Schools and hobby clubs want a first robot that children from eight years up can build in a lesson and take home. We need a wooden crawling bug robot kit: a small battery-driven bug with a face, which creeps over a table or smooth floor indoors. Its working parts should stay in view, because the teacher uses them to explain how turning becomes crawling. Body or limbs must visibly move; a box that merely rolls won't do. The children supply the cells. They will press on the bug, stop it by hand and take it apart again.

The maker is a small educational-kit firm. It has laser cutters, routers, printers, a small moulding press and a soldering bench, and can order turned, formed, stamped and moulded parts as well as catalogue hobby goods.

| Need | Target or limit |
|---|---|
| Volume | 20,000 kits a year |
| Size in any position, wires included | 175 long, 75 wide, 140 mm high at most |
| Mass with cells | 160 g at most |
| Visible movement | at least 30 mm a cycle, 40 cycles a minute |
| Average speed | 1 m/s at most, so that a child can catch it |
| Supply | 3 V, about 1 W, from AA cells (IEC R6, up to 14.5 x 50.5 mm) |
| Running time | 5 hours on one set |
| Child's hand pressing on top | 50 N without lasting damage |
| Building | small cross-head screwdriver only; no wet glue, no soldering |
| Safety | EN 71-1 and EN IEC 62115 |
| Materials and bought parts, without cells | 4 euros at most |

## Design

**What the bug has to withstand**

Two loads matter. In use, the motor lifts part of the bug's own weight, 1.6 N at the 160 g limit, and drives it forward. In a child's hands, 50 N comes down on top. The second is thirty times the first, so it sizes the shafts and pins, while the first sizes the motor.

**Getting a crawl from one motor**

Six cranked legs would look most like a bug, but each needs its own pivots and guide. At 4 euros I want one motor and few joints. A body that slides in and out is simpler, but a crank of 10 mm radius moves it only 20 mm. It would need 15 mm for the required 30, plus long wooden guides that can jam.

I choose two frames hinged at the top like an inverted V, each standing on a wheeled axle. The legs are 90 and 95 mm long. A 10 mm crank on the front frame works the rear frame through 57.5 mm rods, which hold a cross shaft 42.5 mm along from the hinge and 5 mm to the inside. The V swings between about 60 and 89 degrees, and the wheelbase between 93 and 130 mm: 37 mm of movement from 20 mm of crank stroke. With 25.5 mm wheels the bug is 156 mm long over the wheels at its widest.

**Making it go forward**

On free wheels the V would only open and close on the spot. One-way clutches in the wheels would cure that, but cost more than two rubber bands. Each band runs from a crank hub to the bare 2 mm front axle. Measured at the middle of the 0.8 mm band, the hub is 63 mm round and the axle 8.8, so the axle turns about 7 times per crank turn. With an 80 mm tyre circumference, that is 0.57 m a turn, or 0.86 m/s at 90 rpm without slip.

A band is 70 mm round when free and 99 when fitted, a stretch of 41%. I estimate that the pair slips at 3.4 N mm on the axle. That limits the push at the tyres to 3.4 / 12.75 = 0.27 N, and lets a child hold the wheels without stalling the motor.

**Motor and cells**

A TT gear motor, 1:48 with a double shaft, drives both sides without a further shaft or gear. It gives 90 rpm unloaded and 78 N mm at stall on 3 V; I take 40 N mm as its rated torque.

- Lifting: the hinge rises 14 mm as the V closes. If the full 1.6 N rose with it, the mean torque would be 1.6 x 14 / 3.1 = 7 N mm, with a peak near 11.
- Bands slipping at the start: 3.4 x 7 = 24 N mm.
- With pivot friction, I estimate 38 N mm to start and 20 to run.

Running speed is then 90 x (1 - 20/78) = 67 cycles a minute. At about 0.3 A, 3 V gives 0.9 W. Two AA cells in a bought holder with a knife switch supply it; 2 Ah would last 6.7 hours.

Some TT motors give half the torque at 3 V: 39 N mm at stall, which would barely start the bug. Once running, I estimate 44 cycles a minute with those. On part-used cells at 2.7 V they give 39 x 2.7 / 3 = 35 N mm, less than the 38 needed. The parts list therefore demands at least 78 N mm at stall on 3 V, which leaves 70 at 2.7 V.

**Cutting the wood**

All 23 wooden pieces are laser-cut plywood. A router can't cut the 2.4 mm slots without a very thin cutter, nor the small nibs in the hubs. The laser needs no tooling, so ten outlines cost nothing extra. Most pieces are 2.5 mm thick; hubs and spacers are 3 mm.

Slots for the sheet's thickness are 0.1 mm tight with flared mouths or corners, so the sheet must be sanded to within 0.05 mm. The deck's tabs are gripped by 0.2 mm between cut edges, whatever the sheet's thickness.

**Stacking the crank beside the plates**

The front plates clamp the 19 mm gear case, and the rear plates stand 0.3 mm outside them. From the middle outward, each side has:

- front plate to 12.0 mm
- two hubs, 12.5 to 18.5
- crank disc to 21.0
- rod, 21.3 to 23.8

The shaft ends at 18.4 mm, so its end screw clamps the hubs against the shaft's shoulder. The screw's head ends at 20.4, inside the disc's hole, and the rod can sweep across it. The 0.5 mm gap at the plate is narrower than the 0.8 mm band, which therefore can't drop in. Two T-shaped plywood keys carry torque from the hubs to each disc.

**Shafts and pins under a hand**

The legs splay under 50 N until crank and rod are in line. There the front wheels carry 26 N, 61 mm out from the hinge, and the rods act on a 36 mm lever: 26 x 61 / 36 = 44 N, or 22 N each.

- Cross shaft: 22 N x 9 mm / 0.785 mm³ = 250 MPa.
- Front axle, worst with the V narrow: 14 N x 18.2 mm / 0.785 mm³ = 325 MPa.

Mild steel yielding near 240 MPa would bend. The shafts are headed from 23MnB4 wire and hardened to yield near 940 MPa. All three use one 60 mm blank, with knurls rolled only on the axles.

The hinges and crank pins are nickel-plated paper fasteners, running directly in the wood. Shoulder screws would be stronger, but the cost limit decides. A crank pin carries 22 N, and a hinge fastener about 27 N, since rod pull and wheel load meet there. I estimate that the legs give way at 35 N in the weaker direction.

A sudden push at mid-stroke also turns the crank back with 11 x 50 / 1.6 = 340 N mm, over four times the stall torque. If the gear teeth can't bear that by calculation, the crank needs a slipping clutch.

**Other bought parts and leads**

Wheels with tyres, push-on collars, M3 x 30 bolts and nuts, shaft screws, adhesive eyes and foam tape are catalogue goods. Two 1.3 mm leads leave the holder's upper end, loop over the open top of the hinge and end on the motor. The loops take up the swing. The maker solders and tests them before packing, since the plates cover the terminals.

**Building and taking apart**

1. Bolt the motor between the front plates; add face and eyes.
2. Join the rear plates with deck and brace, lay this frame over the front one and set the hinge fasteners.
3. Stick on the holder; fit the hubs, screws and keys.
4. Pass the shafts through; add bands and spacers.
5. Pin the rods to the discs and push the discs on, both cranks in phase.
6. Push on collars and wheels, then fit two alkaline cells, not rechargeable ones.

A worn band comes off over disc and wheel once a cross-shaft collar and the rod's end are pulled off.

**Check against the brief**

| Target | Verdict |
|---|---|
| 20,000 a year | Suits laser cutting and stock parts; cutting time to be tested |
| Size, 175 x 75 x 140 mm | Met without guards: 156 x 65 mm over the wheels, up to 162 long or 71 wide with the switch lever swung out, and about 124 high over the leads with the V closed; open with them |
| Mass, 160 g | Met by estimate without guards: 135 g, which leaves 25 g for them; to be weighed |
| Movement, 30 mm, 40 cycles a minute | 37 mm, met; 67 cycles a minute to be tested; crank, rods and bands stay in view |
| Speed, 1 m/s | Met: 0.86 m/s at most on 3 V, and 0.92 on fresh cells at 3.2 V; 0.64 at 67 rpm |
| 3 V, 1 W | 3 V met by two 1.5 V cells in series; 14.5 x 50.5 mm cells fit the 14.6 mm bays, with 3.4 mm left for the spring; 0.9 W to be tested |
| 5 hours | 6.7 by estimate; to be tested |
| 50 N on top | Shafts hold, at 325 of 940 MPa; pins to be tested; gears turned backwards to be worked out and tested |
| Building | Screwdriver only, with nuts held by hand; to be tested with children in a lesson, and for repeated taking apart |
| Safety | Missed: fingers can reach the V and the rods, and there is no fuse; to be tested once both are cured |
| 4 euros | Not costed; to be priced with guards and fuse before release; served by one motor, paper fasteners, bands and one shaft blank |

Weak spots that stay open:

- The face's 10 mm neck bears only about 8 N at the eyes, so it must be widened.
- The split pins, and the 2 mm axles in a fall from a table, are the next to suffer. Shoulder screws must replace the pins if they fail at 50 N, and a fall has to be tried.
- Starting torque is barely under the rated figure, and must be measured.

Weak spots that must be cured before release:

- Nothing guards the V or the rods. A stalled motor pushes with at least 78 / 10 = 8 N at the crank pins, and much harder near the ends of the stroke. Clear guards must keep fingers out of both; their size, mass and cost have to be worked out.
- There is no fuse, so only the cells limit a short circuit. They must be alkaline, not rechargeable, and the building sheet says so. Children may still fit others, so a resettable fuse must go between the two cells; it has to pass the starting current, and will take a little torque. In the bought holder the switch blade joins the cells directly, so the fuse's place and rating have to be worked out. Stopping the V by hand stalls the motor at 0.8 A, or 2.4 W of heat; the fuse must cut that off too.

The model has neither the guards nor the fuse.

design.py (build123d, millimetres) builds the pieces and their assembly, and ends with product, the parts list, where each made piece names the folder of its shop programs. Its other words: bodies: what moves as one, the first standing still; joins: how the copies of a body hold; joints: a tree, each at 0 in the pose drawn; flexible: thin and springy; rattles: tumbles in a closed room; stops: copies that meet at the end of a range; loops: pins that close a linkage; couples: gears, screws, belts and cables; rolls: how it runs on the floor; rocks: how it rocks; cables: drawn only; order: each copy with the way it comes from, and how far; show: about six seconds of the product at work; along: threaded on before the wire is fixed; bends: pressed aside as the other moves; yearly: how many are made in a year; spec: the ratings, loads, sizes and flows of such a product; drives: what moves each axis; unit: two parts of one bought reducer or screw. Part 1 of 2:

FILE: design.py
"""Two plywood frames hinged like an inverted V, opened and closed by a crank on a TT gear motor.

The face looks to -y and +x is the robot's left. Flat pieces lie in XY, half their thickness to each side.
"""
from math import acos, asin, atan2, cos, degrees, hypot, pi, radians, sin, sqrt, tan

from build123d import *


# Plywood and its fits
PLY = 2.5
THICK_PLY = 3  # two hubs of it fill the shaft's flats, and two spacers line a rod up with its disc
GRIP = 0.1  # slots are this much tighter than what they hold: twice what the sheet's thickness may stray
FLARE = 0.3  # crush-fit slots open by this much toward their corners
LEAD_IN = 0.5
SIDE_PLAY = 0.3
PIVOT_HOLE = 2.5
PLATE_W = 20.5
PLATE_END = 5.3  # beyond the outer pivots

# Linkage
FRONT_LEG = 90  # front axle to top hinge
REAR_LEG = 95  # top hinge to rear axle
MOTOR_AT = 32  # motor shaft above the front axle
CRANK_R = 10
ROD_L = 57.5
CROSS_AT, CROSS_DROP = 42.5, 5  # cross shaft from the top hinge, and under the rear plate's middle

# Front plate
SHAFT_HOLE = 7
PIP_HOLE = 4.5  # for the gear case's locating pip
BOLT_HOLE = 3.4  # for M3
EAR_R = 4
WINDOW_FROM, WINDOW_TO, WINDOW_W = 60.5, 83, 11.5
HOOK_NOTCH, HOOK_NOTCH_W = 1, 5.5

# Face
FACE_ANGLE = 39  # to the front plates
FACE_FOOT = (9.7, 3.5)  # middle of its lower edge, on the front plate
TONGUE_H, SHOULDER_H = 4.5, 9.5
NECK_W, NECK_R, CHEEK_R = 10, 5, 9.5
CHEEK_H = 39.5
BROW_H, BROW_R = 42.5, 2
EYE_X, EYE_H, PAD_D = 18.5, 48, 19

# Rear plate, deck and brace
BAY_AT, BAY_L, BAY_FLOOR = 50.3, 58.6, 4.5  # the recess for the cell holder
DECK_L = 58
TAB_L, TAB_PITCH = 9.5, 35
TAB_GRIP = 0.2  # cut edge on cut edge, whatever the sheet's thickness
BRACE_AT, BRACE_L, BRACE_W, BRACE_R = 64, 37, 8, 3
HALVING = 2  # depth of the slots in brace and plates

# Cranks and rods
DISC_D, DISC_HOLE = 27, 6
PIN_HOLE, PIN_PLAY = 1.8, 0.1  # narrower than the crank pin's shank, which only enters by its keyways
HUB_D, HUB_FLATS = 20, 15
HUB_PLAY, NIB_R, NIB_PITCH = 0.1, 0.5, 2.2  # the bore slides on the shaft, and only four nibs on its flats are crushed
KEY_W, KEY_PITCH = 5, 10
KEY_STEM_W = 4  # in the hubs; the wider head stops on the outer hub
KEY_HEAD_L, KEY_STEM_L = PLY - GRIP, 2 * THICK_PLY - LEAD_IN  # neither end stands out of the crank
ROD_W = 7.5
SPACER_D = 9.5
BAND_W, BAND_T = 2, 0.8  # stretched to a loop of 99
BAND_FREE = (35, 2.5, 1)  # length laid flat, width and thickness before it is put on

# Shafts and collars
AXLE_D, AXLE_L, AXLE_CHAMFER = 2, 60, 0.3
KNURL_L = 5  # a straight knurl, 2.2 over its crests, at each end of the axles, inside the wheels
COLLAR_D, COLLAR_L = 5, 3
RING_D, RING_L = 1.6, 1  # the ring in a collar's bore that grips the shaft
BORE_CHAMFER = 0.3

# Wheel; z = 0 is the tyre's inner side
TYRE_D, TYRE_W, SHOULDER_R = 25.5, 6.3, 0.8
BEAD_STRETCH = 0.5  # the sidewall is stretched over the wheel's lip
TREADS, TREAD_DEPTH, GROOVE_W = 45, 0.15, 0.25
TREAD_MID, CHEVRON_W, CHEVRON_ANGLE = 2.8, 3, 40
DRUM_D, DRUM_W, WHEEL_WALL = 23.3, 5.1, 0.9
TYRE_SEAT, DRUM_LEAD = 2.5, 0.1  # the drum's straight land, and its taper beyond
LIP_D, LIP_TOP = 19, 6.6
SPOKES, SPOKE_TOP = 5, 6.2
BOSS_D, BOSS_OUT = 5, 2
BORE_FLOOR = 4.2
BORE_GRIP = 0.02  # strains the boss by 1%; the knurl's crests bite 0.2 deeper
RIB_T, RIB_AT_DRUM = 0.9, 3
DRAFT = 1
OPENING = [(2.9, 0), (6.5, 2.3), (8.2, 1.1)]  # half of the opening between two spokes
FLUTE = [(2.3, 0.6), (6.6, 0.6), (8.2, 1.6)]  # half of the forked flute in a spoke
FLUTE_DEPTH = 0.4
BRAKE_D = 11.6  # the mock brake disc behind the spokes
DIMPLE_D, DIMPLE_R, DIMPLE_ANGLE, DIMPLE_DEPTH = 0.5, 5, 8, 0.2
CAP_D, STUD_D, STUD_R = 1.6, 0.8, 1.6

# TT gear motor; its origin is the output shaft, X runs toward the motor
CASE_W, CASE_H, CASE_R = 19, 22.5, 4
CASE_BELOW, CASE_ABOVE = 11.5, 24.5
CASE_WALL = 1.2
BOLT_AT, BOLT_PITCH, CASE_BOLT_HOLE = 20.5, 17.5, 3.1
CASE_SCREW_AT, CASE_SCREW_PITCH = 22.3, 11
CASE_SCREW_D, CASE_SCREW_L, CASE_HEAD_D, CASE_HEAD_H = 2, 14, 3.5, 1.3
LUG, LUG_T, LUG_HOLE = 5, 2.5, 2.8
PIP_D, PIP_H = 4, 1.8
CRADLE_L, CRADLE_W = 12, 17.2
HOOK_AT, HOOK_L, HOOK_W, HOOK_TOP, HOOK_R, HOOK_NOSE = 30.5, 2, 5, 10.8, 1.5, 1
STRAP_W, STRAP_T, STRAP_FROM, STRAP_R = 8.5, 0.8, 27.5, 2.5
STRAP_END_W, STRAP_END_L, STRAP_END_R, STRAP_EYE_L, STRAP_EYE_W = 12, 10, 2, 4.5, 5.2
STRAP_MARKS, MARK_D, MARK_DEPTH = [(38, 0), (31, 4.2), (31, -4.2)], 2, 0.15  # left by the ejector pins
OUTPUT_D, OUTPUT_FLATS, OUTPUT_L, OUTPUT_HOLE = 5.4, 3.6, 36.8, 1.9
FLATS_L, OUTPUT_HOLE_L, OUTPUT_CHAMFER = 5.9, 9, 0.3
RUN = 0.1  # play of the gears and shafts in the case
MODULE, PRESSURE_ANGLE, SHIFT, BACKLASH = 0.5, 20, 0.35, 0.1
Z_MOTOR, Z_CROWN, Z_FIRST, Z_IDLER, Z_PINION, Z_WHEEL = 8, 24, 9, 36, 15, 30  # 1:48
GEAR_W, GEAR_GAP = 1.9, 0.2
CROWN_BASE, CROWN_WEB, CROWN_RIM = -5, 1, (5.6, 7)
IDLER_Z, THIRD_Z, OUTPUT_Z = -1, 2.9, 5.2  # undersides of the wheels
GEAR_PIN_D = 2
GEAR_PITCH = MODULE * (Z_PINION + Z_WHEEL) / 2
CASE_IN = CASE_W / 2 - CASE_WALL

# Size 130 motor; z = 0 is its front face, and it lies toward +z
CAN_D, CAN_FLATS, CAN_L = 20, 15, 20.5
CAN_WALL, NOSE_D, NOSE_L = 0.5, 6, 1.6
END_CAP_L, END_CAP_R, TAIL_D, TAIL_L = 4.5, 1.5, 9, 2
CRIMP_W, CRIMP_L, CRIMP_RELIEF = 4, 1.3, 0.8
VENT_AT, VENT_W, VENT_L = 12.5, 2.5, 4
SPINDLE_D, SPINDLE_OUT, MOTOR_PINION_L = 2, 9.5, 5
ROTOR_D, ROTOR_FROM, ROTOR_L, POLES = 12.8, 5.5, 9, 3
POLE_W, POLE_SHOE, POLE_GAP, CORE_D = 1.8, 0.9, 1.6, 4
COIL_FROM, COIL_TO, COIL_T = 2.1, 4.8, 1.7
MAGNET_BORE, MAGNET_L, MAGNET_W = 13.6, 13, 11
COMMUTATOR_D, COMMUTATOR_L = 3.6, 4.5
BRUSH_AT, BRUSH_W, BRUSH_T, TERMINAL_TO = 22, 2, 0.2, 7.5

# Cell holder for two IEC R6 (AA) cells; z = 0 is its underside, X runs toward the switch
HOLDER_L, HOLDER_W, HOLDER_H, HOLDER_R = 58, 32, 14, 2
HOLDER_END, HOLDER_FLOOR = 1.6, 1
CELL_D, CELL_L, CELL_PIP_D, CELL_PIP_H, CELL_EDGE = 14.3, 50.3, 5.1, 1.2, 0.4
CELL_PITCH, CELL_BAY_D, CELL_CATCH = 15.4, 14.6, 0.6
SIDE_LOW, SIDE_HIGH = 7.8, 13
CLIP_FROM, CLIP_TO, CLIP_SLOPE = 11.5, 22, 2.5  # the lips that hold the cells, from the holder's middle
DIVIDER_LOW, DIVIDER_DIP, DIVIDER_TOP, DIVIDER_GAP = 6.8, 8.5, 21.5, 1.7
GATE_AT, GATE_H, GATE_D = -19, 6.2, 1.5  # the gate's dimple in the right wall
RIVET_D, RIVET_HEAD_D, RIVET_HEAD_H, RIVET_SET_D, WASHER_D = 2.2, 7, 0.5, 4, 5
SPRING_WIRE, SPRING_D, SPRING_TIP_D, SPRING_TURNS = 0.5, 7, 4, 4  # active turns
SPRING_FREE = 10  # a cell presses it to SPRING_L, with 5 N and 800 MPa in the wire
SPRING_EYE, SPRING_SPIRAL, SPRING_BASE, SPRING_TIP = 210, 210, 60, 150  # degrees of eye, spiral and flat end coils
LEVER_L, LEVER_W, LEVER_T, LEVER_OPEN = 32, 4, 0.4, 50
KNIFE_L, KNIFE_W, KNIFE_LAND = 10, 0.8, 0.1  # the coined bevel that wedges under the spring's base coil
TAG_L, TAG_W, TAG_EYE = 5, 2.5, 0.8  # inside the holder, one in each bay; the lead's strands are soldered in the eye
TAPE_L, TAPE_W, TAPE_T = 56, 20, 0.5
CELL_Z = HOLDER_FLOOR + CELL_BAY_D / 2
HOLDER_IN = HOLDER_L / 2 - HOLDER_END
CONTACT_H = LEVER_T + RIVET_HEAD_H
SPRING_L = 2 * HOLDER_IN - CONTACT_H - CELL_L
LEVER_SHUT = degrees(asin(LEVER_W / CELL_BAY_D))  # on the floor of its slot in the divider
LEVER_BACK = 180 - LEVER_SHUT + degrees(asin(2 * (CELL_Z - SIDE_LOW) / CELL_BAY_D))  # on the holder's side wall

# Leads, looped over the top hinge from the holder to the motor
LEAD_D = 1.3
RED_LOOP = [(-6, 8, 91), (-11, 4, 110), (-3, 5, 121), (13, 12, 113), (8, 17, 94)]
BLACK_LOOP = [(6, 6, 93), (4, 2, 112), (-3, -14, 117), (-3, -28, 103), (2, -23, 86)]

# Eyes and fasteners
EYE_D, EYE_BACK_T, DOME_D, DOME_SIDE, DOME_H, DOME_T = 18, 0.3, 16.5, 1.9, 4.5, 0.2
PUPIL_D, PUPIL_T, PUPIL_Z = 9.5, 0.3, 1.7
BRAD_D, BRAD_H, BRAD_RIM = 6.6, 1.8, 0.5
BRAD_LEG_W, BRAD_LEG_T, BRAD_LEG_L = 2, 0.4, 3.8
HINGE_BRAD_TURN = 75
BOLT_D, BOLT_L, BOLT_HEAD_D, BOLT_HEAD_H, BOLT_POINT = 3, 30, 5.6, 2.4, 0.35  # ISO 7045
NUT_FLATS, NUT_H = 5.5, 2.4  # ISO 4032
SCREW_D, SCREW_L, SCREW_HEAD_D, SCREW_HEAD_H, SCREW_POINT = 2.3, 8, 4.4, 1.9, 1.8

# Layers, from the robot's middle to the middle of each
FRONT_X = (CASE_W + PLY) / 2
REAR_X = FRONT_X + PLY + SIDE_PLAY
INNER_HUB_X = OUTPUT_L / 2 - FLATS_L + THICK_PLY / 2  # on the shaft's shoulder, closer to the plate than the band is thick
OUTER_HUB_X = INNER_HUB_X + THICK_PLY  # face to face: one drum for the band, between plate and disc
HUB_FACE = OUTER_HUB_X + THICK_PLY / 2  # just beyond the shaft's end, so that the screw clamps both hubs; keys and disc seat on it
DISC_X = HUB_FACE + PLY / 2
ROD_X = DISC_X + PLY + SIDE_PLAY
SPACER_GAP = (ROD_X - REAR_X - PLY - 2 * THICK_PLY) / 3
SPACERS_X = [(REAR_X + ROD_X + layer * (THICK_PLY + SPACER_GAP)) / 2 for layer in (-1, 1)]
BAND_X = INNER_HUB_X - (THICK_PLY - BAND_W) / 2
WHEEL_X = AXLE_L / 2 - BORE_FLOOR


def stance(crank):
    """The slopes of front and rear frame (radians) with all wheels on the floor; at crank = 0 degrees the pins stand square to the front frame."""
    along, out = FRONT_LEG - MOTOR_AT + CRANK_R * sin(radians(crank)), CRANK_R * cos(radians(crank))
    to_pin, to_cross = hypot(along, out), hypot(CROSS_AT, CROSS_DROP)
    opening = acos((to_pin**2 + to_cross**2 - ROD_L**2) / (2 * to_pin * to_cross)) - atan2(out, along) + atan2(CROSS_DROP, CROSS_AT)
    rise = atan2(REAR_LEG * sin(opening), FRONT_LEG - REAR_LEG * cos(opening))
    return rise, pi - opening - rise


FRONT_RISE, REAR_FALL = stance(0)


def across(y, z, slope):
    """A place whose Z runs to the robot's left and whose X rises toward the rear by slope (radians)."""
    return Location(Plane((0, y, z), x_dir=(0, cos(slope), sin(slope)), z_dir=(1, 0, 0)))


FRONT = across(-FRONT_LEG * cos(FRONT_RISE), TYRE_D / 2, FRONT_RISE)
REAR = across(0, TYRE_D / 2 + FRONT_LEG * sin(FRONT_RISE), -REAR_FALL)
DRIVE = FRONT * Pos(MOTOR_AT, 0)
GEAR_PIN = DRIVE * Pos(GEAR_PITCH, 0)
MOTOR = DRIVE * Pos(CASE_ABOVE, 0) * Location(Plane.YZ)
CRANK_PIN = DRIVE * Pos(0, CRANK_R)
CROSS = REAR * Pos(CROSS_AT, -CROSS_DROP)
REAR_AXLE = REAR * Pos(REAR_LEG, 0)
ROD_RUN = CROSS.position - CRANK_PIN.position
ROD = across(CRANK_PIN.position.Y, CRANK_PIN.position.Z, atan2(ROD_RUN.Z, ROD_RUN.Y))
FACE = FRONT * Pos(*FACE_FOOT) * Rot(0, 0, FACE_ANGLE) * Location(Plane.ZX)
BACK = REAR * Pos(BAY_AT, BAY_FLOOR) * Rot(-90, 0, 0)  # the deck's top; Y runs to the robot's right
HOLDER = BACK * Pos(0, 0, TAPE_T)
BRACE = REAR * Pos(BRACE_AT, -PLATE_W / 2) * Rot(0, -90, 0)
SIDES = (1, -1)  # left, right


def outward(side, x):
    """A place x from the middle on that side, with Z pointing away from the robot."""
    return Pos(0, 0, side * x) * Rot(0, 90 - 90 * side, 0)


def contact(end, bay):
    """A place on the inside of the holder's end wall (1: the switch end), on a cell's axis (1: the right one); Z points at the cell."""
    return HOLDER * Location(Plane((end * HOLDER_IN, bay * CELL_PITCH / 2, CELL_Z), x_dir=(0, 1, 0), z_dir=(-end, 0, 0)))


def round_about(r, count):
    """Upright planes that face outward, evenly spaced on a circle about Z."""
    return [Plane(Rot(0, 0, k * 360 / count) * Location(Plane.YZ.offset(r))) for k in range(count)]


def both_halves(half):
    """The outline that half, on the +Y side, makes with its mirror image."""
    return half + [(x, -y) for x, y in reversed(half) if y]


def crush_slot(length, width):
    """A slot for a tenon of that size; its sides bow in, so that they bite the tenon."""
    x, y = (length + FLARE) / 2, (width + FLARE) / 2
    corners = [(x, y), (-x, y), (-x, -y), (x, -y)]
    with BuildSketch() as slot:
        with BuildLine():
            for start, end in zip(corners, corners[1:] + corners[:1]):
                SagittaArc(start, end, (FLARE + GRIP) / 2)
        make_face()
    return slot.sketch


def tab_notch():
    """A notch for a tab of the deck; its ends bow in, so that they lead the tab in and bite it."""
    x, y = TAB_L / 2 + FLARE, PLY / 2
    with BuildSketch() as notch:
        with BuildLine():
            for side in SIDES:
                SagittaArc((side * x, -side * y), (side * x, side * y), FLARE + TAB_GRIP / 2)
                Line((x, side * y), (-x, side * y))
        make_face()
    return notch.sketch


def two_flats(d, flats):
    """A circle with flats on its +Y and -Y sides."""
    with BuildSketch() as shape:
        Circle(d / 2)
        Rectangle(d + 1, flats, mode=Mode.INTERSECT)
    return shape.sketch


def open_slot(depth):
    """A halving slot from its mouth at the origin toward +Y, with a lead-in."""
    x = (PLY - GRIP) / 2
    with BuildSketch() as slot:
        Polygon((x + FLARE, 0), (x, LEAD_IN), (x, depth), (-x, depth), (-x, LEAD_IN), (-x - FLARE, 0), align=None)
    return slot.sketch


# ---------------------------------------------------------------- plywood


def make_front_plate():
    with BuildPart() as plate:
        with BuildSketch():
            with Locations((FRONT_LEG / 2, 0)):
                SlotOverall(FRONT_LEG + 2 * PLATE_END, PLATE_W)
            with Locations((MOTOR_AT + BOLT_AT, 0)), GridLocations(0, BOLT_PITCH, 1, 2):
                Circle(EAR_R)
                Circle(BOLT_HOLE / 2, mode=Mode.SUBTRACT)
            with Locations((0, 0), (FRONT_LEG, 0)):
                Circle(PIVOT_HOLE / 2, mode=Mode.SUBTRACT)
            with Locations((MOTOR_AT, 0)):
                Circle(SHAFT_HOLE / 2, mode=Mode.SUBTRACT)
            with Locations((MOTOR_AT + GEAR_PITCH, 0)):
                Circle(PIP_HOLE / 2, mode=Mode.SUBTRACT)
            # Window for the motor's strap and hook
            with Locations((WINDOW_FROM, 0)):
                Rectangle(WINDOW_TO - WINDOW_FROM, WINDOW_W, align=(Align.MIN, Align.CENTER), mode=Mode.SUBTRACT)
                Rectangle(2 * HOOK_NOTCH, HOOK_NOTCH_W, mode=Mode.SUBTRACT)
            # Slanted slot for the face, wider above the face's shoulder
            with Locations(Pos(*FACE_FOOT) * Rot(0, 0, FACE_ANGLE)):
                grip, mouth = (PLY - GRIP) / 2, PLY / 2 + FLARE
                slot = [(TONGUE_H, grip), (SHOULDER_H - 2 * LEAD_IN, grip), (SHOULDER_H, mouth), (PLATE_W, mouth)]
                Polygon(*reversed(both_halves(slot)), align=None, mode=Mode.SUBTRACT)
        extrude(amount=PLY / 2, both=True)
    return plate.part


def make_rear_plate():
    with BuildPart() as plate:
        with BuildSketch():
            with Locations((REAR_LEG / 2, 0)):
                SlotOverall(REAR_LEG + 2 * PLATE_END, PLATE_W)
            with Locations((0, 0), (REAR_LEG, 0), (CROSS_AT, -CROSS_DROP)):
                Circle(PIVOT_HOLE / 2, mode=Mode.SUBTRACT)
            with Locations((BAY_AT, BAY_FLOOR)):
                Rectangle(BAY_L, PLATE_W, align=(Align.CENTER, Align.MIN), mode=Mode.SUBTRACT)
            with Locations((BAY_AT, BAY_FLOOR - PLY / 2)), GridLocations(TAB_PITCH, 0, 2, 1):
                add(tab_notch(), mode=Mode.SUBTRACT)
            with Locations((BRACE_AT, -PLATE_W / 2)):
                add(open_slot(HALVING), mode=Mode.SUBTRACT)
        extrude(amount=PLY / 2, both=True)
    return plate.part


def make_face_plate():
    neck, shoulder = NECK_W / 2, FRONT_X + PLY / 2
    with BuildPart() as face:
        with BuildSketch():
            with BuildLine():
                Polyline((0, 0), (CASE_W / 2, 0), (CASE_W / 2, TONGUE_H), (shoulder, TONGUE_H),
                         (shoulder, SHOULDER_H), (neck + NECK_R, SHOULDER_H))
                RadiusArc((neck + NECK_R, SHOULDER_H), (neck, SHOULDER_H + NECK_R), NECK_R)
                Line((neck, SHOULDER_H + NECK_R), (neck, CHEEK_H - CHEEK_R))
                RadiusArc((neck, CHEEK_H - CHEEK_R), (neck + CHEEK_R, CHEEK_H), CHEEK_R)
                Polyline((neck + CHEEK_R, CHEEK_H), (EYE_X, EYE_H), (EYE_X - PAD_D / 2, EYE_H), (0, BROW_H), (0, 0))
            make_face()
            with Locations((EYE_X, EYE_H)):
                Circle(PAD_D / 2)
            mirror(about=Plane.YZ)
            fillet(vertices().sort_by_distance((0, BROW_H))[0], BROW_R)
        extrude(amount=PLY / 2, both=True)
    return face.part


def make_deck():
    with BuildPart() as deck:
        with BuildSketch():
            Rectangle(DECK_L, 2 * REAR_X - PLY)
            with GridLocations(TAB_PITCH, 0, 2, 1):
                Rectangle(TAB_L, 2 * REAR_X + PLY)
        extrude(amount=PLY / 2, both=True)
    return deck.part


def make_brace():
    with BuildPart() as brace:
        with BuildSketch():
            with Locations((0, 2 * HALVING)):
                Rectangle(BRACE_L, BRACE_W, align=(Align.CENTER, Align.MAX))
            fillet(vertices().group_by(Axis.Y)[0], BRACE_R)
            with Locations(*[Pos(side * REAR_X, 2 * HALVING) * Rot(0, 0, 180) for side in SIDES]):
                add(open_slot(HALVING), mode=Mode.SUBTRACT)
        extrude(amount=PLY / 2, both=True)
    return brace.part


def make_crank_hub():
    with BuildPart() as hub:
        with BuildSketch():
            add(two_flats(HUB_D, HUB_FLATS))
            # Mates the TT motor's shaft: 5.4 with flats 3.6 apart
            add(two_flats(OUTPUT_D + HUB_PLAY, OUTPUT_FLATS + HUB_PLAY), rotation=90, mode=Mode.SUBTRACT)
            with GridLocations(OUTPUT_FLATS - GRIP + 2 * NIB_R, NIB_PITCH, 2, 2):
                Circle(NIB_R)
            with GridLocations(KEY_PITCH, 0, 2, 1):
                add(crush_slot(PLY, KEY_STEM_W), mode=Mode.SUBTRACT)
        extrude(amount=THICK_PLY / 2, both=True)
    return hub.part


def make_crank_disc():
    with BuildPart() as disc:
        with BuildSketch():
            Circle(DISC_D / 2)
            Circle(DISC_HOLE / 2, mode=Mode.SUBTRACT)
            # Two keyways take the edges of the crank pin's flat shank, and keep its spread legs along the hub's flat
            with Locations((0, CRANK_R)):
                Circle(PIN_HOLE / 2, mode=Mode.SUBTRACT)
                Rectangle(2 * BRAD_LEG_T + PIN_PLAY, BRAD_LEG_W + PIN_PLAY, mode=Mode.SUBTRACT)
            with GridLocations(KEY_PITCH, 0, 2, 1):
                add(crush_slot(PLY, KEY_W), mode=Mode.SUBTRACT)
        extrude(amount=PLY / 2, both=True)
    return disc.part


def make_crank_key():
    """A T with its shoulders at x = 0: the stem goes through both hubs, and the head drives the disc."""
    with BuildPart() as key:
        with BuildSketch():
            Rectangle(KEY_STEM_L, KEY_STEM_W, align=(Align.MAX, Align.CENTER))
            Rectangle(KEY_HEAD_L, KEY_W, align=(Align.MIN, Align.CENTER))
            corners = vertices().group_by(Axis.X)
            chamfer(corners[0] + corners[-1], FLARE)
        extrude(amount=PLY / 2, both=True)
    return key.part


def make_rod():
    with BuildPart() as rod:
        with BuildSketch():
            with Locations((ROD_L / 2, 0)):
                SlotCenterToCenter(ROD_L, ROD_W)
            with Locations((0, 0), (ROD_L, 0)):
                Circle(PIVOT_HOLE / 2, mode=Mode.SUBTRACT)
        extrude(amount=PLY / 2, both=True)
    return rod.part


def make_spacer():
    with BuildPart() as spacer:
        with BuildSketch():
            Circle(SPACER_D / 2)
            Circle(PIVOT_HOLE / 2, mode=Mode.SUBTRACT)
        extrude(amount=THICK_PLY / 2, both=True)
    return spacer.part


# ---------------------------------------------------------------- running gear: collars, wheels and bands are bought


def make_axle():
    """Its knurls are rolled on, and not drawn."""
    with BuildPart() as axle:
        Cylinder(AXLE_D / 2, AXLE_L)
        chamfer(edges().filter_by(GeomType.CIRCLE), AXLE_CHAMFER)
    return axle.part


def make_cross_shaft():
    """The axle's blank, left smooth."""
    return make_axle()


def make_collar():
    bore, middle = (AXLE_D - GRIP) / 2, COLLAR_L / 2
    with BuildPart() as collar:
        with BuildSketch(Plane.XZ):
            half = [(COLLAR_D / 2, 0), (bore + BORE_CHAMFER, 0), (bore, BORE_CHAMFER), (bore, middle - RING_L / 2)]
            Polygon(*half, (RING_D / 2, middle), *[(r, COLLAR_L - z) for r, z in reversed(half)], align=None)
        revolve(axis=Axis.Z)
    return collar.part


def make_wheel():
    lean = tan(radians(DRAFT))
    back, bore = DRUM_W - WHEEL_WALL, (AXLE_D - BORE_GRIP) / 2
    drum, inside, lip = DRUM_D / 2, DRUM_D / 2 - WHEEL_WALL, LIP_D / 2
    with BuildPart() as wheel:
        # Ribs behind the spokes, sloping from the boss to the drum
        with BuildSketch(*round_about((BOSS_D - WHEEL_WALL) / 2, SPOKES)):
            Trapezoid(RIB_T, back, 90 + DRAFT, align=(Align.CENTER, Align.MIN))
        extrude(amount=drum - BOSS_D / 2)
        with BuildSketch(Plane.XZ):
            Polygon((bore, 0), (drum, 0), (drum, RIB_AT_DRUM), align=None)
        revolve(axis=Axis.Z, mode=Mode.SUBTRACT)
        # Drum, lip, web and boss
        with BuildSketch(Plane.XZ):
            Polygon((0, BORE_FLOOR), (bore, BORE_FLOOR), (bore, BORE_CHAMFER - BOSS_OUT), (bore + BORE_CHAMFER, -BOSS_OUT),
                    (BOSS_D / 2, -BOSS_OUT), (BOSS_D / 2 + lean * (back + BOSS_OUT), back), (inside - lean * back, back),
                    (inside, 0), (drum, 0), (drum, TYRE_SEAT), (drum - DRUM_LEAD, DRUM_W), (lip, DRUM_W), (lip, LIP_TOP),
                    (lip - WHEEL_WALL, LIP_TOP), (lip - WHEEL_WALL, SPOKE_TOP), (0, SPOKE_TOP), align=None)
            fillet([v for v in vertices() if v.X > BOSS_D / 2 and abs(v.Y - back) < GRIP], WHEEL_WALL / 2)
        revolve(axis=Axis.Z)
        fillet(edges().group_by(Axis.Z)[-1], WHEEL_WALL / 3)
        # Openings between the spokes: down to the brake disc, and right through outside it
        with BuildSketch(Plane.XY.offset(SPOKE_TOP)) as openings:
            with PolarLocations(0, SPOKES, 180 / SPOKES):
                Polygon(*reversed(both_halves(OPENING)), align=None)
        extrude(amount=DRUM_W - SPOKE_TOP, mode=Mode.SUBTRACT)
        with BuildSketch(Plane.XY.offset(SPOKE_TOP)):
            add(openings.sketch_local)
            Circle(BRAKE_D / 2, mode=Mode.SUBTRACT)
        extrude(amount=back - SPOKE_TOP, mode=Mode.SUBTRACT)
        with BuildSketch(Plane.XY.offset(SPOKE_TOP)):
            with PolarLocations(0, SPOKES):
                Polygon(*reversed(both_halves(FLUTE)), align=None)
        extrude(amount=-FLUTE_DEPTH, mode=Mode.SUBTRACT)
        with BuildSketch(Plane.XY.offset(DRUM_W)):
            for turn in (-DIMPLE_ANGLE, DIMPLE_ANGLE):
                with PolarLocations(DIMPLE_R, SPOKES, 180 / SPOKES + turn):
                    Circle(DIMPLE_D / 2)
        extrude(amount=-DIMPLE_DEPTH, mode=Mode.SUBTRACT)
        # Centre cap and mock wheel nuts
        with BuildSketch(Plane.XY.offset(SPOKE_TOP)):
            Circle(CAP_D / 2)
            with PolarLocations(STUD_R, SPOKES, 180 / SPOKES):
                Circle(STUD_D / 2)
        extrude(amount=LIP_TOP - SPOKE_TOP)
        fillet([e for e in edges().group_by(Axis.Z)[-1] if e.length < pi * BOSS_D], STUD_D / 3)
    return wheel.part


def make_tyre():
    outer, seat, bead = TYRE_D / 2, (DRUM_D - GRIP) / 2, (LIP_D - BEAD_STRETCH) / 2
    grooves = [TREAD_MID + side * CHEVRON_W / 2 for side in SIDES]
    with BuildPart() as tyre:
        with BuildSketch(Plane.XZ):
            Polygon((seat, 0), (outer, 0), (outer, TYRE_W), (bead, TYRE_W), (bead, DRUM_W), (seat, DRUM_W), align=None)
            fillet(vertices().sort_by_distance((outer, TYRE_W))[0], SHOULDER_R)
            with Locations(*[(outer, z) for z in grooves]):
                Rectangle(2 * TREAD_DEPTH, GROOVE_W, mode=Mode.SUBTRACT)
        revolve(axis=Axis.Z)
        # Tread: sipes that run straight over the shoulders, and in a chevron between the two grooves
        with BuildSketch(*round_about(outer - TREAD_DEPTH, TREADS)):
            point = CHEVRON_W / 2 * tan(radians(CHEVRON_ANGLE))
            sipe = [(0, 0), (0, grooves[1]), (point, TREAD_MID), (0, grooves[0]), (0, TYRE_W - SHOULDER_R)]
            Polygon(*[(x + GROOVE_W, z) for x, z in sipe], *reversed(sipe), align=None)
        extrude(amount=2 * TREAD_DEPTH, mode=Mode.SUBTRACT)
    return tyre.part


def band_loop(out):
    """The band's run round the axle at the origin and the oblong hub, out from their faces."""
    corner = sqrt(HUB_D**2 - HUB_FLATS**2) / 2
    near, flat = MOTOR_AT - corner, HUB_FLATS / 2
    spread = atan2(flat, near) - asin(AXLE_D / 2 / hypot(flat, near))
    leaves = (-AXLE_D / 2 * sin(spread), AXLE_D / 2 * cos(spread))
    with BuildSketch() as loop:
        with BuildLine():
            upper = Polyline(leaves, (near, flat), (MOTOR_AT + corner, flat))
            mirror(upper, about=Plane.XZ)
            ThreePointArc((MOTOR_AT + corner, flat), (MOTOR_AT + HUB_D / 2, 0), (MOTOR_AT + corner, -flat))
            ThreePointArc(leaves, (-AXLE_D / 2, 0), (leaves[0], -leaves[1]))
        make_face()
        if out:
            offset(amount=out)
    return loop.sketch


def make_band():
    """As it is stretched on, from the bare axle to the inner hub."""
    with BuildPart() as band:
        with BuildSketch():
            add(band_loop(BAND_T))
            add(band_loop(0), mode=Mode.SUBTRACT)
        extrude(amount=BAND_W / 2, both=True)
    return band.part


# ---------------------------------------------------------------- bought: the TT gear motor


def gear(teeth, z, shift=0.0):
    """Involute teeth on the plane at z, one of them on +X."""
    angle, pitch = radians(PRESSURE_ANGLE), MODULE * teeth / 2
    base, tip, root = pitch * cos(angle), pitch + MODULE * (0.95 + shift), pitch - MODULE * (1.25 - shift)
    half = (MODULE * (pi / 2 + 2 * shift * tan(angle)) - BACKLASH) / (2 * pitch) + tan(angle) - angle

    def flank(r, tooth, side):
        roll = acos(min(base / r, 1))
        turn = 2 * pi * tooth / teeth + side * (half - tan(roll) + roll)
        return r * cos(turn), r * sin(turn)

    start = max(base, root)
    with BuildSketch(Plane.XY.offset(z)) as outline:
        with BuildLine():
            for k in range(teeth):
                for side in SIDES:
                    ThreePointArc(*[flank(r, k, side) for r in (start, (start + tip) / 2, tip)])
                    if root < base:
                        Line(flank(root, k, side), flank(base, k, side))
                Line(flank(tip, k, -1), flank(tip, k, 1))
                Line(flank(root, k, 1), flank(root, k + 1, -1))
        make_face()
    return outline.sketch


def make_case_half(side):
    """The left half (1) takes the heads of the case screws; the right half (-1) carries the gears and has the locating pip."""
    lower = (Align.CENTER, Align.CENTER, Align.MIN)
    shaft_boss = OUTPUT_Z + GEAR_W + RUN if side > 0 else -IDLER_Z + RUN
    pin_boss = OUTPUT_Z + GEAR_W + GEAR_GAP + RUN if side > 0 else -CROWN_BASE + RUN
    with BuildPart() as case:
        with BuildSketch() as outline:
            with Locations((-CASE_BELOW, 0)):
                Rectangle(CASE_BELOW + CASE_ABOVE, CASE_H, align=(Align.MIN, Align.CENTER))
            fillet(vertices().group_by(Axis.X)[0], CASE_R)
        extrude(amount=CASE_W / 2)
        with BuildSketch():  # gear room, less the screw bosses
            add(outline.sketch)
            offset(amount=-CASE_WALL)
            for at, pitch in ((BOLT_AT, BOLT_PITCH), (CASE_SCREW_AT, CASE_SCREW_PITCH)):
                with Locations((at, pitch / 2), (at, -pitch / 2)):
                    Circle(CASE_BOLT_HOLE / 2 + CASE_WALL, mode=Mode.SUBTRACT)
            with Locations((CASE_ABOVE, BOLT_PITCH / 2), (CASE_ABOVE, -BOLT_PITCH / 2)):
                Rectangle(2 * (CASE_ABOVE - BOLT_AT), BOLT_PITCH - CASE_SCREW_PITCH, mode=Mode.SUBTRACT)
        extrude(amount=CASE_IN, mode=Mode.SUBTRACT)
        for x, d, z in ((0, OUTPUT_D, shaft_boss), (GEAR_PITCH, GEAR_PIN_D, pin_boss)):
            with Locations((x, 0, z)):
                Cylinder(d / 2 + CASE_WALL, CASE_IN - z, align=lower)
        # Cradle for the motor, with the strap's hook
        with BuildSketch(Plane.YZ.offset(CASE_ABOVE)):
            add(two_flats(CASE_H, CRADLE_W))
            add(two_flats(CAN_D, CAN_FLATS), mode=Mode.SUBTRACT)
            Rectangle(2 * CASE_H, CASE_H, align=(Align.CENTER, Align.MIN), mode=Mode.INTERSECT)
        extrude(amount=CRADLE_L)
        with BuildSketch(Plane.XZ):
            with Locations((HOOK_AT + HOOK_L, HOOK_TOP)):
                Rectangle(HOOK_L, HOOK_TOP - CRADLE_W / 2, align=Align.MAX)
                Rectangle(HOOK_L + HOOK_NOSE, HOOK_TOP - CRADLE_W / 2 - STRAP_T, align=Align.MAX)
            fillet(vertices().group_by(Axis.Y)[-1].sort_by(Axis.X)[-1], HOOK_R)
        extrude(amount=HOOK_W / 2, both=True)
        with BuildSketch():  # end lug
            with Locations((-CASE_BELOW - LUG / 2, 0)):
                Rectangle(LUG, LUG)
                Circle(LUG_HOLE / 2, mode=Mode.SUBTRACT)
        extrude(amount=LUG_T / 2)
        with BuildSketch():
            Circle((OUTPUT_D + RUN) / 2)
            with Locations((BOLT_AT, 0)), GridLocations(0, BOLT_PITCH, 1, 2):
                Circle(CASE_BOLT_HOLE / 2)
            with Locations((CASE_SCREW_AT, 0)), GridLocations(0, CASE_SCREW_PITCH, 1, 2):
                Circle(CASE_SCREW_D / 2)
        extrude(amount=CASE_W, mode=Mode.SUBTRACT)
        with Locations((GEAR_PITCH, 0)):
            Cylinder(GEAR_PIN_D / 2, CASE_IN, align=lower, mode=Mode.SUBTRACT)
        with BuildSketch(Plane.YZ.offset(CASE_ABOVE)):
            Circle(NOSE_D / 2)
        extrude(amount=-NOSE_L, mode=Mode.SUBTRACT)
        if side > 0:
            with Locations((CASE_SCREW_AT, 0, CASE_IN - LEAD_IN)), GridLocations(0, CASE_SCREW_PITCH, 1, 2):
                Cylinder((CASE_HEAD_D + RUN) / 2, CASE_W, align=lower, mode=Mode.SUBTRACT)
        else:
            with Locations((GEAR_PITCH, 0, CASE_W / 2)):
                Cylinder(PIP_D / 2, PIP_H, align=lower)
            mirror(about=Plane.XY, mode=Mode.REPLACE)
    return case.part


def make_output_shaft():
    with BuildPart() as shaft:
        Cylinder(OUTPUT_D / 2, OUTPUT_L - 2 * FLATS_L)
        with BuildSketch():
            add(two_flats(OUTPUT_D, OUTPUT_FLATS), rotation=90)
        extrude(amount=OUTPUT_L / 2, both=True)
        ends = edges().group_by(Axis.Z)
        chamfer(ends[0] + ends[-1], OUTPUT_CHAMFER)
        extrude(gear(Z_WHEEL, OUTPUT_Z, -SHIFT), GEAR_W, dir=(0, 0, 1))
        with Locations(*[(0, 0, side * OUTPUT_L / 2) for side in SIDES]):
            Cylinder(OUTPUT_HOLE / 2, 2 * OUTPUT_HOLE_L, mode=Mode.SUBTRACT)
    return shaft.part


def make_double_gear(wheel_teeth, z, top, shaft_d):
    with BuildPart() as double:
        extrude(gear(wheel_teeth, z, -SHIFT), GEAR_W, dir=(0, 0, 1))
        extrude(gear(Z_PINION, z + GEAR_W, SHIFT), top - z - GEAR_W, dir=(0, 0, 1))
        Cylinder((shaft_d + RUN) / 2, CASE_W, mode=Mode.SUBTRACT)
    return double.part


def make_crown_gear():
    pitch_z, slope = -MODULE * Z_MOTOR / 2, tan(radians(PRESSURE_ANGLE))
    root, tip = pitch_z - 1.25 * MODULE, pitch_z + 0.7 * MODULE
    half = (pi * MODULE / 2 - 2 * BACKLASH) / 2
    with BuildPart() as crown:
        with BuildSketch(Plane.XZ):
            with Locations((0, CROWN_BASE)):
                Rectangle(CROWN_RIM[1] + RUN, root - CROWN_BASE, align=Align.MIN)
            with Locations((0, CROWN_BASE + CROWN_WEB)):
                Rectangle(CROWN_RIM[0] - RUN, CASE_W, align=Align.MIN, mode=Mode.SUBTRACT)
        revolve(axis=Axis.Z)
        with BuildSketch(*round_about(CROWN_RIM[0], Z_CROWN)):
            side = [(half + (pitch_z - z) * slope, z) for z in (root, tip)]
            Polygon(*side, *[(-y, z) for y, z in reversed(side)], align=None)
        extrude(amount=CROWN_RIM[1] - CROWN_RIM[0])
        extrude(gear(Z_FIRST, CROWN_BASE + CROWN_WEB, SHIFT), THIRD_Z - RUN - CROWN_BASE - CROWN_WEB, dir=(0, 0, 1))
        Cylinder((GEAR_PIN_D + RUN) / 2, CASE_W, mode=Mode.SUBTRACT)
    return crown.part


def make_gear_pin():
    with BuildPart() as pin:
        Cylinder(GEAR_PIN_D / 2, 2 * CASE_IN)
    return pin.part


def make_strap():
    end = CASE_ABOVE + CAN_L + END_CAP_L
    with BuildPart() as strap:
        with BuildSketch(Plane.XZ):
            for out, mode in ((STRAP_T, Mode.ADD), (0, Mode.SUBTRACT)):
                with Locations((end + out, 0)):
                    RectangleRounded(2 * end, CRADLE_W + 2 * out, STRAP_R + out, align=(Align.MAX, Align.CENTER), mode=mode)
        extrude(amount=STRAP_END_W / 2, both=True)
        # Its outline: narrow along the can, wide round the two hooks
        with BuildSketch():
            with Locations((STRAP_FROM, 0)):
                RectangleRounded(STRAP_END_L, STRAP_END_W, STRAP_END_R, align=(Align.MIN, Align.CENTER))
            with Locations((HOOK_AT, 0)):
                Rectangle(end, STRAP_W, align=(Align.MIN, Align.CENTER))
                Rectangle(STRAP_EYE_L, STRAP_EYE_W, align=(Align.MIN, Align.CENTER), mode=Mode.SUBTRACT)
        extrude(amount=CASE_W, both=True, mode=Mode.INTERSECT)
        # Ring round the motor's tail
        for d, mode in ((STRAP_END_W, Mode.ADD), (TAIL_D, Mode.SUBTRACT)):
            with BuildSketch(Plane.YZ.offset(end)):
                Circle(d / 2)
            extrude(amount=STRAP_T, mode=mode)
        with Locations(*[(x, y, side * (CRADLE_W / 2 + STRAP_T)) for x, y in STRAP_MARKS for side in SIDES]):
            Cylinder(MARK_D / 2, 2 * MARK_DEPTH, mode=Mode.SUBTRACT)
    return strap.part


def crimp_notch():
    """The notch in each round side of the can's rim, which is staked on a lug of the end cap."""
    with BuildSketch(Plane.YZ) as notch:
        with Locations((0, CAN_L)):
            Rectangle(CRIMP_W, CRIMP_L, align=(Align.CENTER, Align.MAX))
        with Locations((0, CAN_L - CRIMP_L)), GridLocations(CRIMP_W - CRIMP_RELIEF, 0, 2, 1):
            Circle(CRIMP_RELIEF / 2)
    return notch.sketch


def make_motor_can():
    with BuildPart() as can:
        extrude(two_flats(CAN_D, CAN_FLATS), CAN_L, dir=(0, 0, 1))
        extrude(crimp_notch(), CAN_D, both=True, mode=Mode.SUBTRACT)
        with BuildSketch(Plane.XY.offset(CAN_WALL)):
            add(two_flats(CAN_D - 2 * CAN_WALL, CAN_FLATS - 2 * CAN_WALL))
        extrude(amount=2 * CAN_L, mode=Mode.SUBTRACT)
        with Locations((0, 0, VENT_AT)):
            Box(VENT_W, CAN_D, VENT_L, mode=Mode.SUBTRACT)
        Cylinder(NOSE_D / 2, NOSE_L, align=(Align.CENTER, Align.CENTER, Align.MAX))
        Cylinder((SPINDLE_D + RUN) / 2, CAN_L, mode=Mode.SUBTRACT)
    return can.part


def make_motor_magnet():
    with BuildPart() as magnet:
        with BuildSketch(Plane.XY.offset(ROTOR_FROM + ROTOR_L / 2)):
            Circle(CAN_D / 2 - CAN_WALL)
            Circle(MAGNET_BORE / 2, mode=Mode.SUBTRACT)
            Rectangle(CAN_D, MAGNET_W, align=(Align.MIN, Align.CENTER), mode=Mode.INTERSECT)
        extrude(amount=MAGNET_L / 2, both=True)
    return magnet.part

def brush_section():
    """A brush leaf that lies on the commutator, and its solder terminal on the end cap's flat."""
    x, y = COMMUTATOR_D / 2, CAN_FLATS / 2
    with BuildSketch() as section:
        Polygon((x, -x), (x + BRUSH_T, -x), (x + BRUSH_T, y), (TERMINAL_TO, y), (TERMINAL_TO, y + BRUSH_T), (x, y + BRUSH_T), align=None)
    return section.sketch


def make_motor_brush():
    with BuildPart() as brush:
        extrude(brush_section(), BRUSH_W / 2, both=True)
    return brush.part


def make_motor_cap():
    with BuildPart() as cap:
        with BuildSketch():  # the two lugs in the can's notches
            Circle(CAN_D / 2)
            Circle(CAN_D / 2 - CAN_WALL, mode=Mode.SUBTRACT)
        extrude(amount=CAN_L)
        extrude(crimp_notch(), CAN_D, both=True, mode=Mode.INTERSECT)
        with BuildSketch(Plane.XY.offset(CAN_L)):
            add(two_flats(CAN_D, CAN_FLATS))
        extrude(amount=END_CAP_L)
        fillet(edges().group_by(Axis.Z)[-1], END_CAP_R)
        with BuildSketch(Plane.XY.offset(CAN_L)):
            Circle(TAIL_D / 2)
        extrude(amount=END_CAP_L + TAIL_L)
        with BuildSketch(Plane.XY.offset(CAN_L)):  # brush room
            add(two_flats(CAN_D - 2 * END_CAP_R, CAN_FLATS - 2 * END_CAP_R))
            with GridLocations(COMMUTATOR_D + BRUSH_T, 0, 2, 1):
                Rectangle(BRUSH_T, CAN_D, align=(Align.CENTER, Align.MIN))
        extrude(amount=BRUSH_AT + BRUSH_W / 2 - CAN_L, mode=Mode.SUBTRACT)
        Cylinder((SPINDLE_D + RUN) / 2, 4 * CAN_L, mode=Mode.SUBTRACT)
    return cap.part


def make_motor_rotor():
    with BuildPart() as rotor:
        with BuildSketch(Plane.XY.offset(ROTOR_FROM)):
            Circle(ROTOR_D / 2)
            Circle(ROTOR_D / 2 - POLE_SHOE, mode=Mode.SUBTRACT)
            with PolarLocations(ROTOR_D / 2, POLES, 180 / POLES):
                Rectangle(4 * POLE_SHOE, POLE_GAP, mode=Mode.SUBTRACT)
            with PolarLocations(0, POLES):
                Rectangle((ROTOR_D - POLE_SHOE) / 2, POLE_W, align=(Align.MIN, Align.CENTER))
            Circle(CORE_D / 2)
        extrude(amount=ROTOR_L)
        with BuildSketch(Plane.XY.offset(-SPINDLE_OUT)):
            Circle(SPINDLE_D / 2)
        extrude(amount=SPINDLE_OUT + CAN_L + END_CAP_L + TAIL_L)
        with BuildSketch(Plane.XY.offset(CAN_WALL + RUN)):  # thrust sleeve
            Circle(COMMUTATOR_D / 2)
        extrude(amount=ROTOR_FROM - CAN_WALL)
    return rotor.part


def make_motor_coil():
    with BuildPart() as coil:
        with BuildSketch(Plane.YZ.offset(COIL_FROM)):
            with Locations((0, ROTOR_FROM + ROTOR_L / 2)):
                RectangleRounded(POLE_W + 2 * COIL_T, ROTOR_L + 2 * COIL_T, COIL_T)
                Rectangle(POLE_W, ROTOR_L, mode=Mode.SUBTRACT)
        extrude(amount=COIL_TO - COIL_FROM)
    return coil.part


def make_commutator():
    with BuildPart() as commutator:
        with BuildSketch(Plane.XY.offset(BRUSH_AT + BRUSH_W / 2 - RUN)):
            Circle(COMMUTATOR_D / 2)
            Circle(SPINDLE_D / 2, mode=Mode.SUBTRACT)
        extrude(amount=-COMMUTATOR_L)
    return commutator.part


def make_motor_pinion():
    with BuildPart() as pinion:
        extrude(gear(Z_MOTOR, -SPINDLE_OUT), MOTOR_PINION_L, dir=(0, 0, 1))
        Cylinder(SPINDLE_D / 2, 2 * SPINDLE_OUT, mode=Mode.SUBTRACT)
    return pinion.part


# ---------------------------------------------------------------- bought: cell holder, cells, eyes, fasteners


def tag_outline(length):
    """A ring round a rivet, with a tail of that length toward -Y."""
    with BuildSketch() as outline:
        Circle(WASHER_D / 2)
        if length:
            SlotCenterPoint((0, -length / 2), (0, -length), TAG_W)
    return outline.sketch


def make_holder():
    wall = (HOLDER_W - CELL_PITCH - CELL_BAY_D) / 2
    divider, above = CELL_PITCH - CELL_BAY_D, 2 * HOLDER_H
    with BuildPart() as holder:
        with BuildSketch(Plane.YZ):
            Rectangle(HOLDER_W, CELL_Z, align=(Align.CENTER, Align.MIN))
            with Locations((0, CELL_Z)):
                SlotCenterToCenter(CELL_PITCH, CELL_BAY_D + 2 * wall)
                with GridLocations(CELL_PITCH, 0, 2, 1):
                    Circle(CELL_BAY_D / 2, mode=Mode.SUBTRACT)
                Rectangle(CELL_PITCH + CELL_D - 2 * CELL_CATCH, above, align=(Align.CENTER, Align.MIN), mode=Mode.SUBTRACT)
        extrude(amount=HOLDER_IN, both=True)
        # The sides are cut down, but for two lips each
        with BuildSketch(Plane.XZ):
            with Locations((0, SIDE_LOW)):
                Rectangle(2 * HOLDER_IN, above, align=(Align.CENTER, Align.MIN))
                with GridLocations(CLIP_FROM + CLIP_TO, 0, 2, 1):
                    Trapezoid(CLIP_TO - CLIP_FROM + 2 * CLIP_SLOPE, SIDE_HIGH - SIDE_LOW, degrees(atan2(SIDE_HIGH - SIDE_LOW, CLIP_SLOPE)),
                              align=(Align.CENTER, Align.MIN), mode=Mode.SUBTRACT)
            fillet([v for v in vertices() if abs(v.X) < CLIP_TO + 2 * CLIP_SLOPE], HOLDER_R / 2)
        extrude(amount=HOLDER_W, both=True, mode=Mode.SUBTRACT)
        # The divider is slotted for the switch lever, which stops on the slot's floor
        with BuildSketch(Plane.XZ):
            end = HOLDER_IN - DIVIDER_GAP
            Polygon((-HOLDER_IN, HOLDER_FLOOR), (HOLDER_IN, HOLDER_FLOOR), (HOLDER_IN, CELL_Z), (end, CELL_Z), (end, HOLDER_H), (DIVIDER_TOP, HOLDER_H),
                    (DIVIDER_DIP, DIVIDER_LOW), (-DIVIDER_DIP, DIVIDER_LOW), (-DIVIDER_TOP, HOLDER_H), (-HOLDER_IN, HOLDER_H), align=None)
            fillet(vertices().sort_by_distance((end, HOLDER_H))[0], HOLDER_R)
        extrude(amount=divider / 2, both=True)
        with BuildSketch(Plane.XZ):
            Polygon((-DIVIDER_DIP, DIVIDER_LOW), (DIVIDER_DIP, DIVIDER_LOW), (DIVIDER_TOP, HOLDER_H), (-DIVIDER_TOP, HOLDER_H), align=None)
        extrude(amount=CELL_PITCH / 2, both=True, mode=Mode.SUBTRACT)
        with BuildSketch(Plane.YZ.offset(HOLDER_IN), Plane.YZ.offset(-HOLDER_L / 2)):
            Rectangle(HOLDER_W, HOLDER_H, align=(Align.CENTER, Align.MIN))
            fillet(vertices().group_by(Axis.Y)[-1], HOLDER_R)
            with Locations((0, CELL_Z)), GridLocations(CELL_PITCH, 0, 2, 1):
                Circle(RIVET_D / 2, mode=Mode.SUBTRACT)
        extrude(amount=HOLDER_END)
        # Each lead leaves by a snug hole behind its tag; the minus tag lies in a recess under its spring
        with BuildSketch(Plane.YZ.offset(-HOLDER_IN)):
            with Locations((0, CELL_Z - TAG_L)), GridLocations(CELL_PITCH, 0, 2, 1):
                Circle((LEAD_D + RUN) / 2)
        extrude(amount=-HOLDER_END, mode=Mode.SUBTRACT)
        with BuildSketch(Plane.YZ.offset(-HOLDER_IN)):
            with Locations((-CELL_PITCH / 2, CELL_Z)):
                add(tag_outline(TAG_L))
        extrude(amount=-LEVER_T, mode=Mode.SUBTRACT)
        with Locations((GATE_AT, HOLDER_W / 2, GATE_H)):
            Cylinder(GATE_D / 2, 2 * MARK_DEPTH, rotation=(90, 0, 0), mode=Mode.SUBTRACT)
    return holder.part


def make_holder_rivet(under, head_d):
    """An eyelet without a shoulder: its head bears on the lever, tag or spring's eye (under: how thick that is), and a cell's push adds to its grip."""
    tail, bore = -HOLDER_END - LEVER_T, RIVET_D / 4
    with BuildPart() as rivet:
        with BuildSketch(Plane.XZ):
            Polygon((bore, tail - LEVER_T), (RIVET_SET_D / 2, tail - LEVER_T), (RIVET_SET_D / 2, tail), (RIVET_D / 2, tail),
                    (RIVET_D / 2, under), (head_d / 2, under), (head_d / 2, CONTACT_H), (bore, CONTACT_H), align=None)
        revolve(axis=Axis.Z)
    return rivet.part


def make_holder_tag(length):
    """A solder tag; without a length, the washer under a rivet's set end."""
    with BuildPart() as tag:
        extrude(tag_outline(length), LEVER_T, dir=(0, 0, 1))
        Cylinder(RIVET_D / 2, CELL_D, mode=Mode.SUBTRACT)
        if length:
            with Locations((0, -length)):
                Cylinder(TAG_EYE / 2, CELL_D, mode=Mode.SUBTRACT)
    return tag.part


def make_holder_spring():
    """A cone of wire as the cell presses it. Its base coil lies on the wall toward -Y, where the switch's blade lifts it, and winds in to an eye round the rivet."""
    active, rise = 360 * SPRING_TURNS, SPRING_L - SPRING_WIRE
    eye_d, end, coil = RIVET_D + SPRING_WIRE, active + SPRING_TIP, []
    for angle in range(-SPRING_EYE - SPRING_SPIRAL - SPRING_BASE, end + 1, 15):
        if angle < 0:
            d = SPRING_D - (SPRING_D - eye_d) * sin(pi / 2 * min(max(-(angle + SPRING_BASE) / SPRING_SPIRAL, 0), 1)) ** 2
        else:
            d = SPRING_D + (SPRING_TIP_D - SPRING_D) * angle / end
        turn = radians(angle + SPRING_BASE / 2 - 90 - LEVER_SHUT)
        coil.append((d / 2 * cos(turn), d / 2 * sin(turn), SPRING_WIRE / 2 + rise * min(max(angle / active, 0), 1)))
    with BuildPart() as spring:
        with BuildLine():
            path = Spline(*coil)
        with BuildSketch(Plane(path @ 0, z_dir=path % 0)):
            Circle(SPRING_WIRE / 2)
        sweep(is_frenet=True)
    return spring.part


def make_switch_lever():
    with BuildPart() as lever:
        with BuildSketch():
            SlotCenterPoint(((LEVER_L - LEVER_W / 2) / 2, 0), (0, 0), LEVER_W)
            Circle(RIVET_HEAD_D / 2)
            Circle((RIVET_D + RUN) / 2, mode=Mode.SUBTRACT)
        extrude(amount=LEVER_T)
        with BuildSketch(Plane.YZ.offset(CELL_PITCH)):
            Polygon((LEVER_W / 2, KNIFE_LAND), (LEVER_W / 2, LEVER_T), (LEVER_W / 2 - KNIFE_W, LEVER_T), align=None)
        extrude(amount=KNIFE_L / 2, both=True, mode=Mode.SUBTRACT)
    return lever.part


def make_tape():
    with BuildPart() as tape:
        Box(TAPE_L, TAPE_W, TAPE_T, align=(Align.CENTER, Align.CENTER, Align.MIN))
    return tape.part


def make_cell():
    with BuildPart() as cell:
        Cylinder(CELL_D / 2, CELL_L - CELL_PIP_H, align=(Align.CENTER, Align.CENTER, Align.MIN))
        chamfer(edges().filter_by(GeomType.CIRCLE), CELL_EDGE)
        Cylinder(CELL_PIP_D / 2, CELL_L, align=(Align.CENTER, Align.CENTER, Align.MIN))
    return cell.part


def make_eye_back():
    with BuildPart() as back:
        Cylinder(EYE_D / 2, EYE_BACK_T, align=(Align.CENTER, Align.CENTER, Align.MIN))
    return back.part


def make_eye_dome():
    r, inner = DOME_D / 2, DOME_D / 2 - DOME_T
    with BuildPart() as dome:
        with BuildSketch(Plane.XZ):
            with BuildLine():
                Polyline((inner, DOME_SIDE), (inner, EYE_BACK_T), (EYE_D / 2, EYE_BACK_T), (EYE_D / 2, EYE_BACK_T + DOME_T),
                         (r, EYE_BACK_T + DOME_T), (r, DOME_SIDE + DOME_T))
                TangentArc((0, DOME_H), (r, DOME_SIDE + DOME_T), tangent=(1, 0))
                TangentArc((0, DOME_H - DOME_T), (inner, DOME_SIDE), tangent=(1, 0))
                Line((0, DOME_H), (0, DOME_H - DOME_T))
            make_face()
        revolve(axis=Axis.Z)
    return dome.part


def make_pupil():
    with BuildPart() as pupil:
        Cylinder(PUPIL_D / 2, PUPIL_T)
    return pupil.part


def make_split_pin():
    """A paper fastener as set: two flat legs through two plies and their running gap, spread behind them."""
    grip = 2 * PLY + SIDE_PLAY
    with BuildPart() as pin:
        with BuildSketch(Plane.XZ):
            with BuildLine():
                Polyline((0, BRAD_H), (0, 0), (BRAD_D / 2, 0), (BRAD_D / 2, BRAD_RIM))
                TangentArc((0, BRAD_H), (BRAD_D / 2, BRAD_RIM), tangent=(1, 0))
            make_face()
            fillet(vertices().sort_by_distance((BRAD_D / 2, BRAD_RIM))[0], BRAD_RIM)
        revolve(axis=Axis.Z)
        with BuildSketch():
            Rectangle(2 * BRAD_LEG_T, BRAD_LEG_W)
        extrude(amount=-grip)
        with BuildSketch(Plane.XY.offset(-grip)):
            SlotOverall(2 * BRAD_LEG_L, BRAD_LEG_W)
        extrude(amount=-BRAD_LEG_T)
    return pin.part


def make_pan_screw(d, length, head_d, head_h, point):
    """A pan head with a cross recess; point is the length of the tip's taper."""
    tip = max(d / 2 - point, d / 10)
    with BuildPart() as screw:
        with BuildSketch(Plane.XZ):
            with BuildLine():
                Polyline((0, head_h), (0, -length), (tip, -length), (d / 2, point - length), (d / 2, 0), (head_d / 2, 0), (head_d / 2, 0.45 * head_h))
                TangentArc((head_d / 2, 0.45 * head_h), (0.28 * head_d, head_h), tangent=(0, 1))
                Line((0.28 * head_d, head_h), (0, head_h))
            make_face()
        revolve(axis=Axis.Z)
        with BuildSketch(Plane.XZ, Plane.YZ):
            Polygon((-0.3 * head_d, head_h), (-d / 8, 0.3 * head_h), (d / 8, 0.3 * head_h), (0.3 * head_d, head_h), align=None)
        extrude(amount=d / 8, both=True, mode=Mode.SUBTRACT)
    return screw.part


def make_nut():
    with BuildPart() as nut:
        with BuildSketch(Plane.XZ):
            with Locations((BOLT_D / 2, 0)):
                Rectangle(NUT_FLATS / sqrt(3) - BOLT_D / 2 + RUN, NUT_H, align=Align.MIN)
            chamfer(vertices().group_by(Axis.X)[-1], LEAD_IN)
        revolve(axis=Axis.Z)
        with BuildSketch():
            RegularPolygon(NUT_FLATS / 2, 6, major_radius=False)
        extrude(amount=NUT_H, mode=Mode.INTERSECT)
    return nut.part


LEVER = contact(1, -1) * Rot(0, 0, -LEVER_OPEN)
TAGS = [contact(-1, 1), contact(-1, -1) * Pos(0, 0, -LEVER_T)]  # plus, minus
EYES = [FACE * Pos(side * EYE_X, EYE_H, PLY / 2) for side in SIDES]
WHEELS = [Location(Plane(axle.position + (side * WHEEL_X, 0, 0), x_dir=(0, -1, 0), z_dir=(side, 0, 0)))
          for axle in (FRONT, REAR_AXLE) for side in SIDES]

if __name__ == "__main__":
    front_plate, rear_plate, rod, spacer = make_front_plate(), make_rear_plate(), make_rod(), make_spacer()
    hub, disc, key, band = make_crank_hub(), make_crank_disc(), make_crank_key(), make_band()
    axle, collar, wheel, tyre = make_axle(), make_collar(), make_wheel(), make_tyre()
    split_pin, nut = make_split_pin(), make_nut()
    bolt = make_pan_screw(BOLT_D, BOLT_L, BOLT_HEAD_D, BOLT_HEAD_H, BOLT_POINT)
    shaft_screw = make_pan_screw(SCREW_D, SCREW_L, SCREW_HEAD_D, SCREW_HEAD_H, SCREW_POINT)
    case_screw = make_pan_screw(CASE_SCREW_D, CASE_SCREW_L, CASE_HEAD_D, CASE_HEAD_H, BOLT_POINT)
    magnet, coil, brush = make_motor_magnet(), make_motor_coil(), make_motor_brush()
    contact_rivet, spring_rivet = make_holder_rivet(LEVER_T, RIVET_HEAD_D), make_holder_rivet(SPRING_WIRE, RIVET_D + 2 * SPRING_WIRE)
    tag, washer, spring, cell = make_holder_tag(TAG_L), make_holder_tag(0), make_holder_spring(), make_cell()
    eye_back, eye_dome, pupil = make_eye_back(), make_eye_dome(), make_pupil()
    bolts = [DRIVE * Pos(BOLT_AT, side * BOLT_PITCH / 2) for side in SIDES]

    assembly = Compound(children=[
        *[FRONT * Pos(0, 0, side * FRONT_X) * front_plate for side in SIDES],  # Front plate
        FACE * make_face_plate(),  # Face-1
        *[place * eye_back for place in EYES],  # Eye back
        *[place * eye_dome for place in EYES],  # Eye dome
        *[place * Pos(0, (PUPIL_D - DOME_D) / 2 + DOME_T, PUPIL_Z) * pupil for place in EYES],  # Pupil
        *[place * outward(1, FRONT_X + PLY / 2) * bolt for place in bolts],  # Motor bolt
        *[place * outward(-1, FRONT_X + PLY / 2) * nut for place in bolts],  # Motor nut
        DRIVE * make_case_half(1),  # Left gear case-1
        DRIVE * make_case_half(-1),  # Right gear case-1
        *[DRIVE * Pos(CASE_SCREW_AT, side * CASE_SCREW_PITCH / 2, CASE_IN - LEAD_IN) * case_screw for side in SIDES],  # Case screw
        DRIVE * make_strap(),  # Strap-1
        DRIVE * make_output_shaft(),  # Output shaft-1
        GEAR_PIN * make_double_gear(Z_WHEEL, THIRD_Z, OUTPUT_Z + GEAR_W + GEAR_GAP, GEAR_PIN_D),  # Third gear-1
        DRIVE * Rot(0, 0, 180) * make_double_gear(Z_IDLER, IDLER_Z, OUTPUT_Z - RUN, OUTPUT_D),  # Idler gear-1
        GEAR_PIN * make_crown_gear(),  # Crown gear-1
        GEAR_PIN * make_gear_pin(),  # Gear pin-1
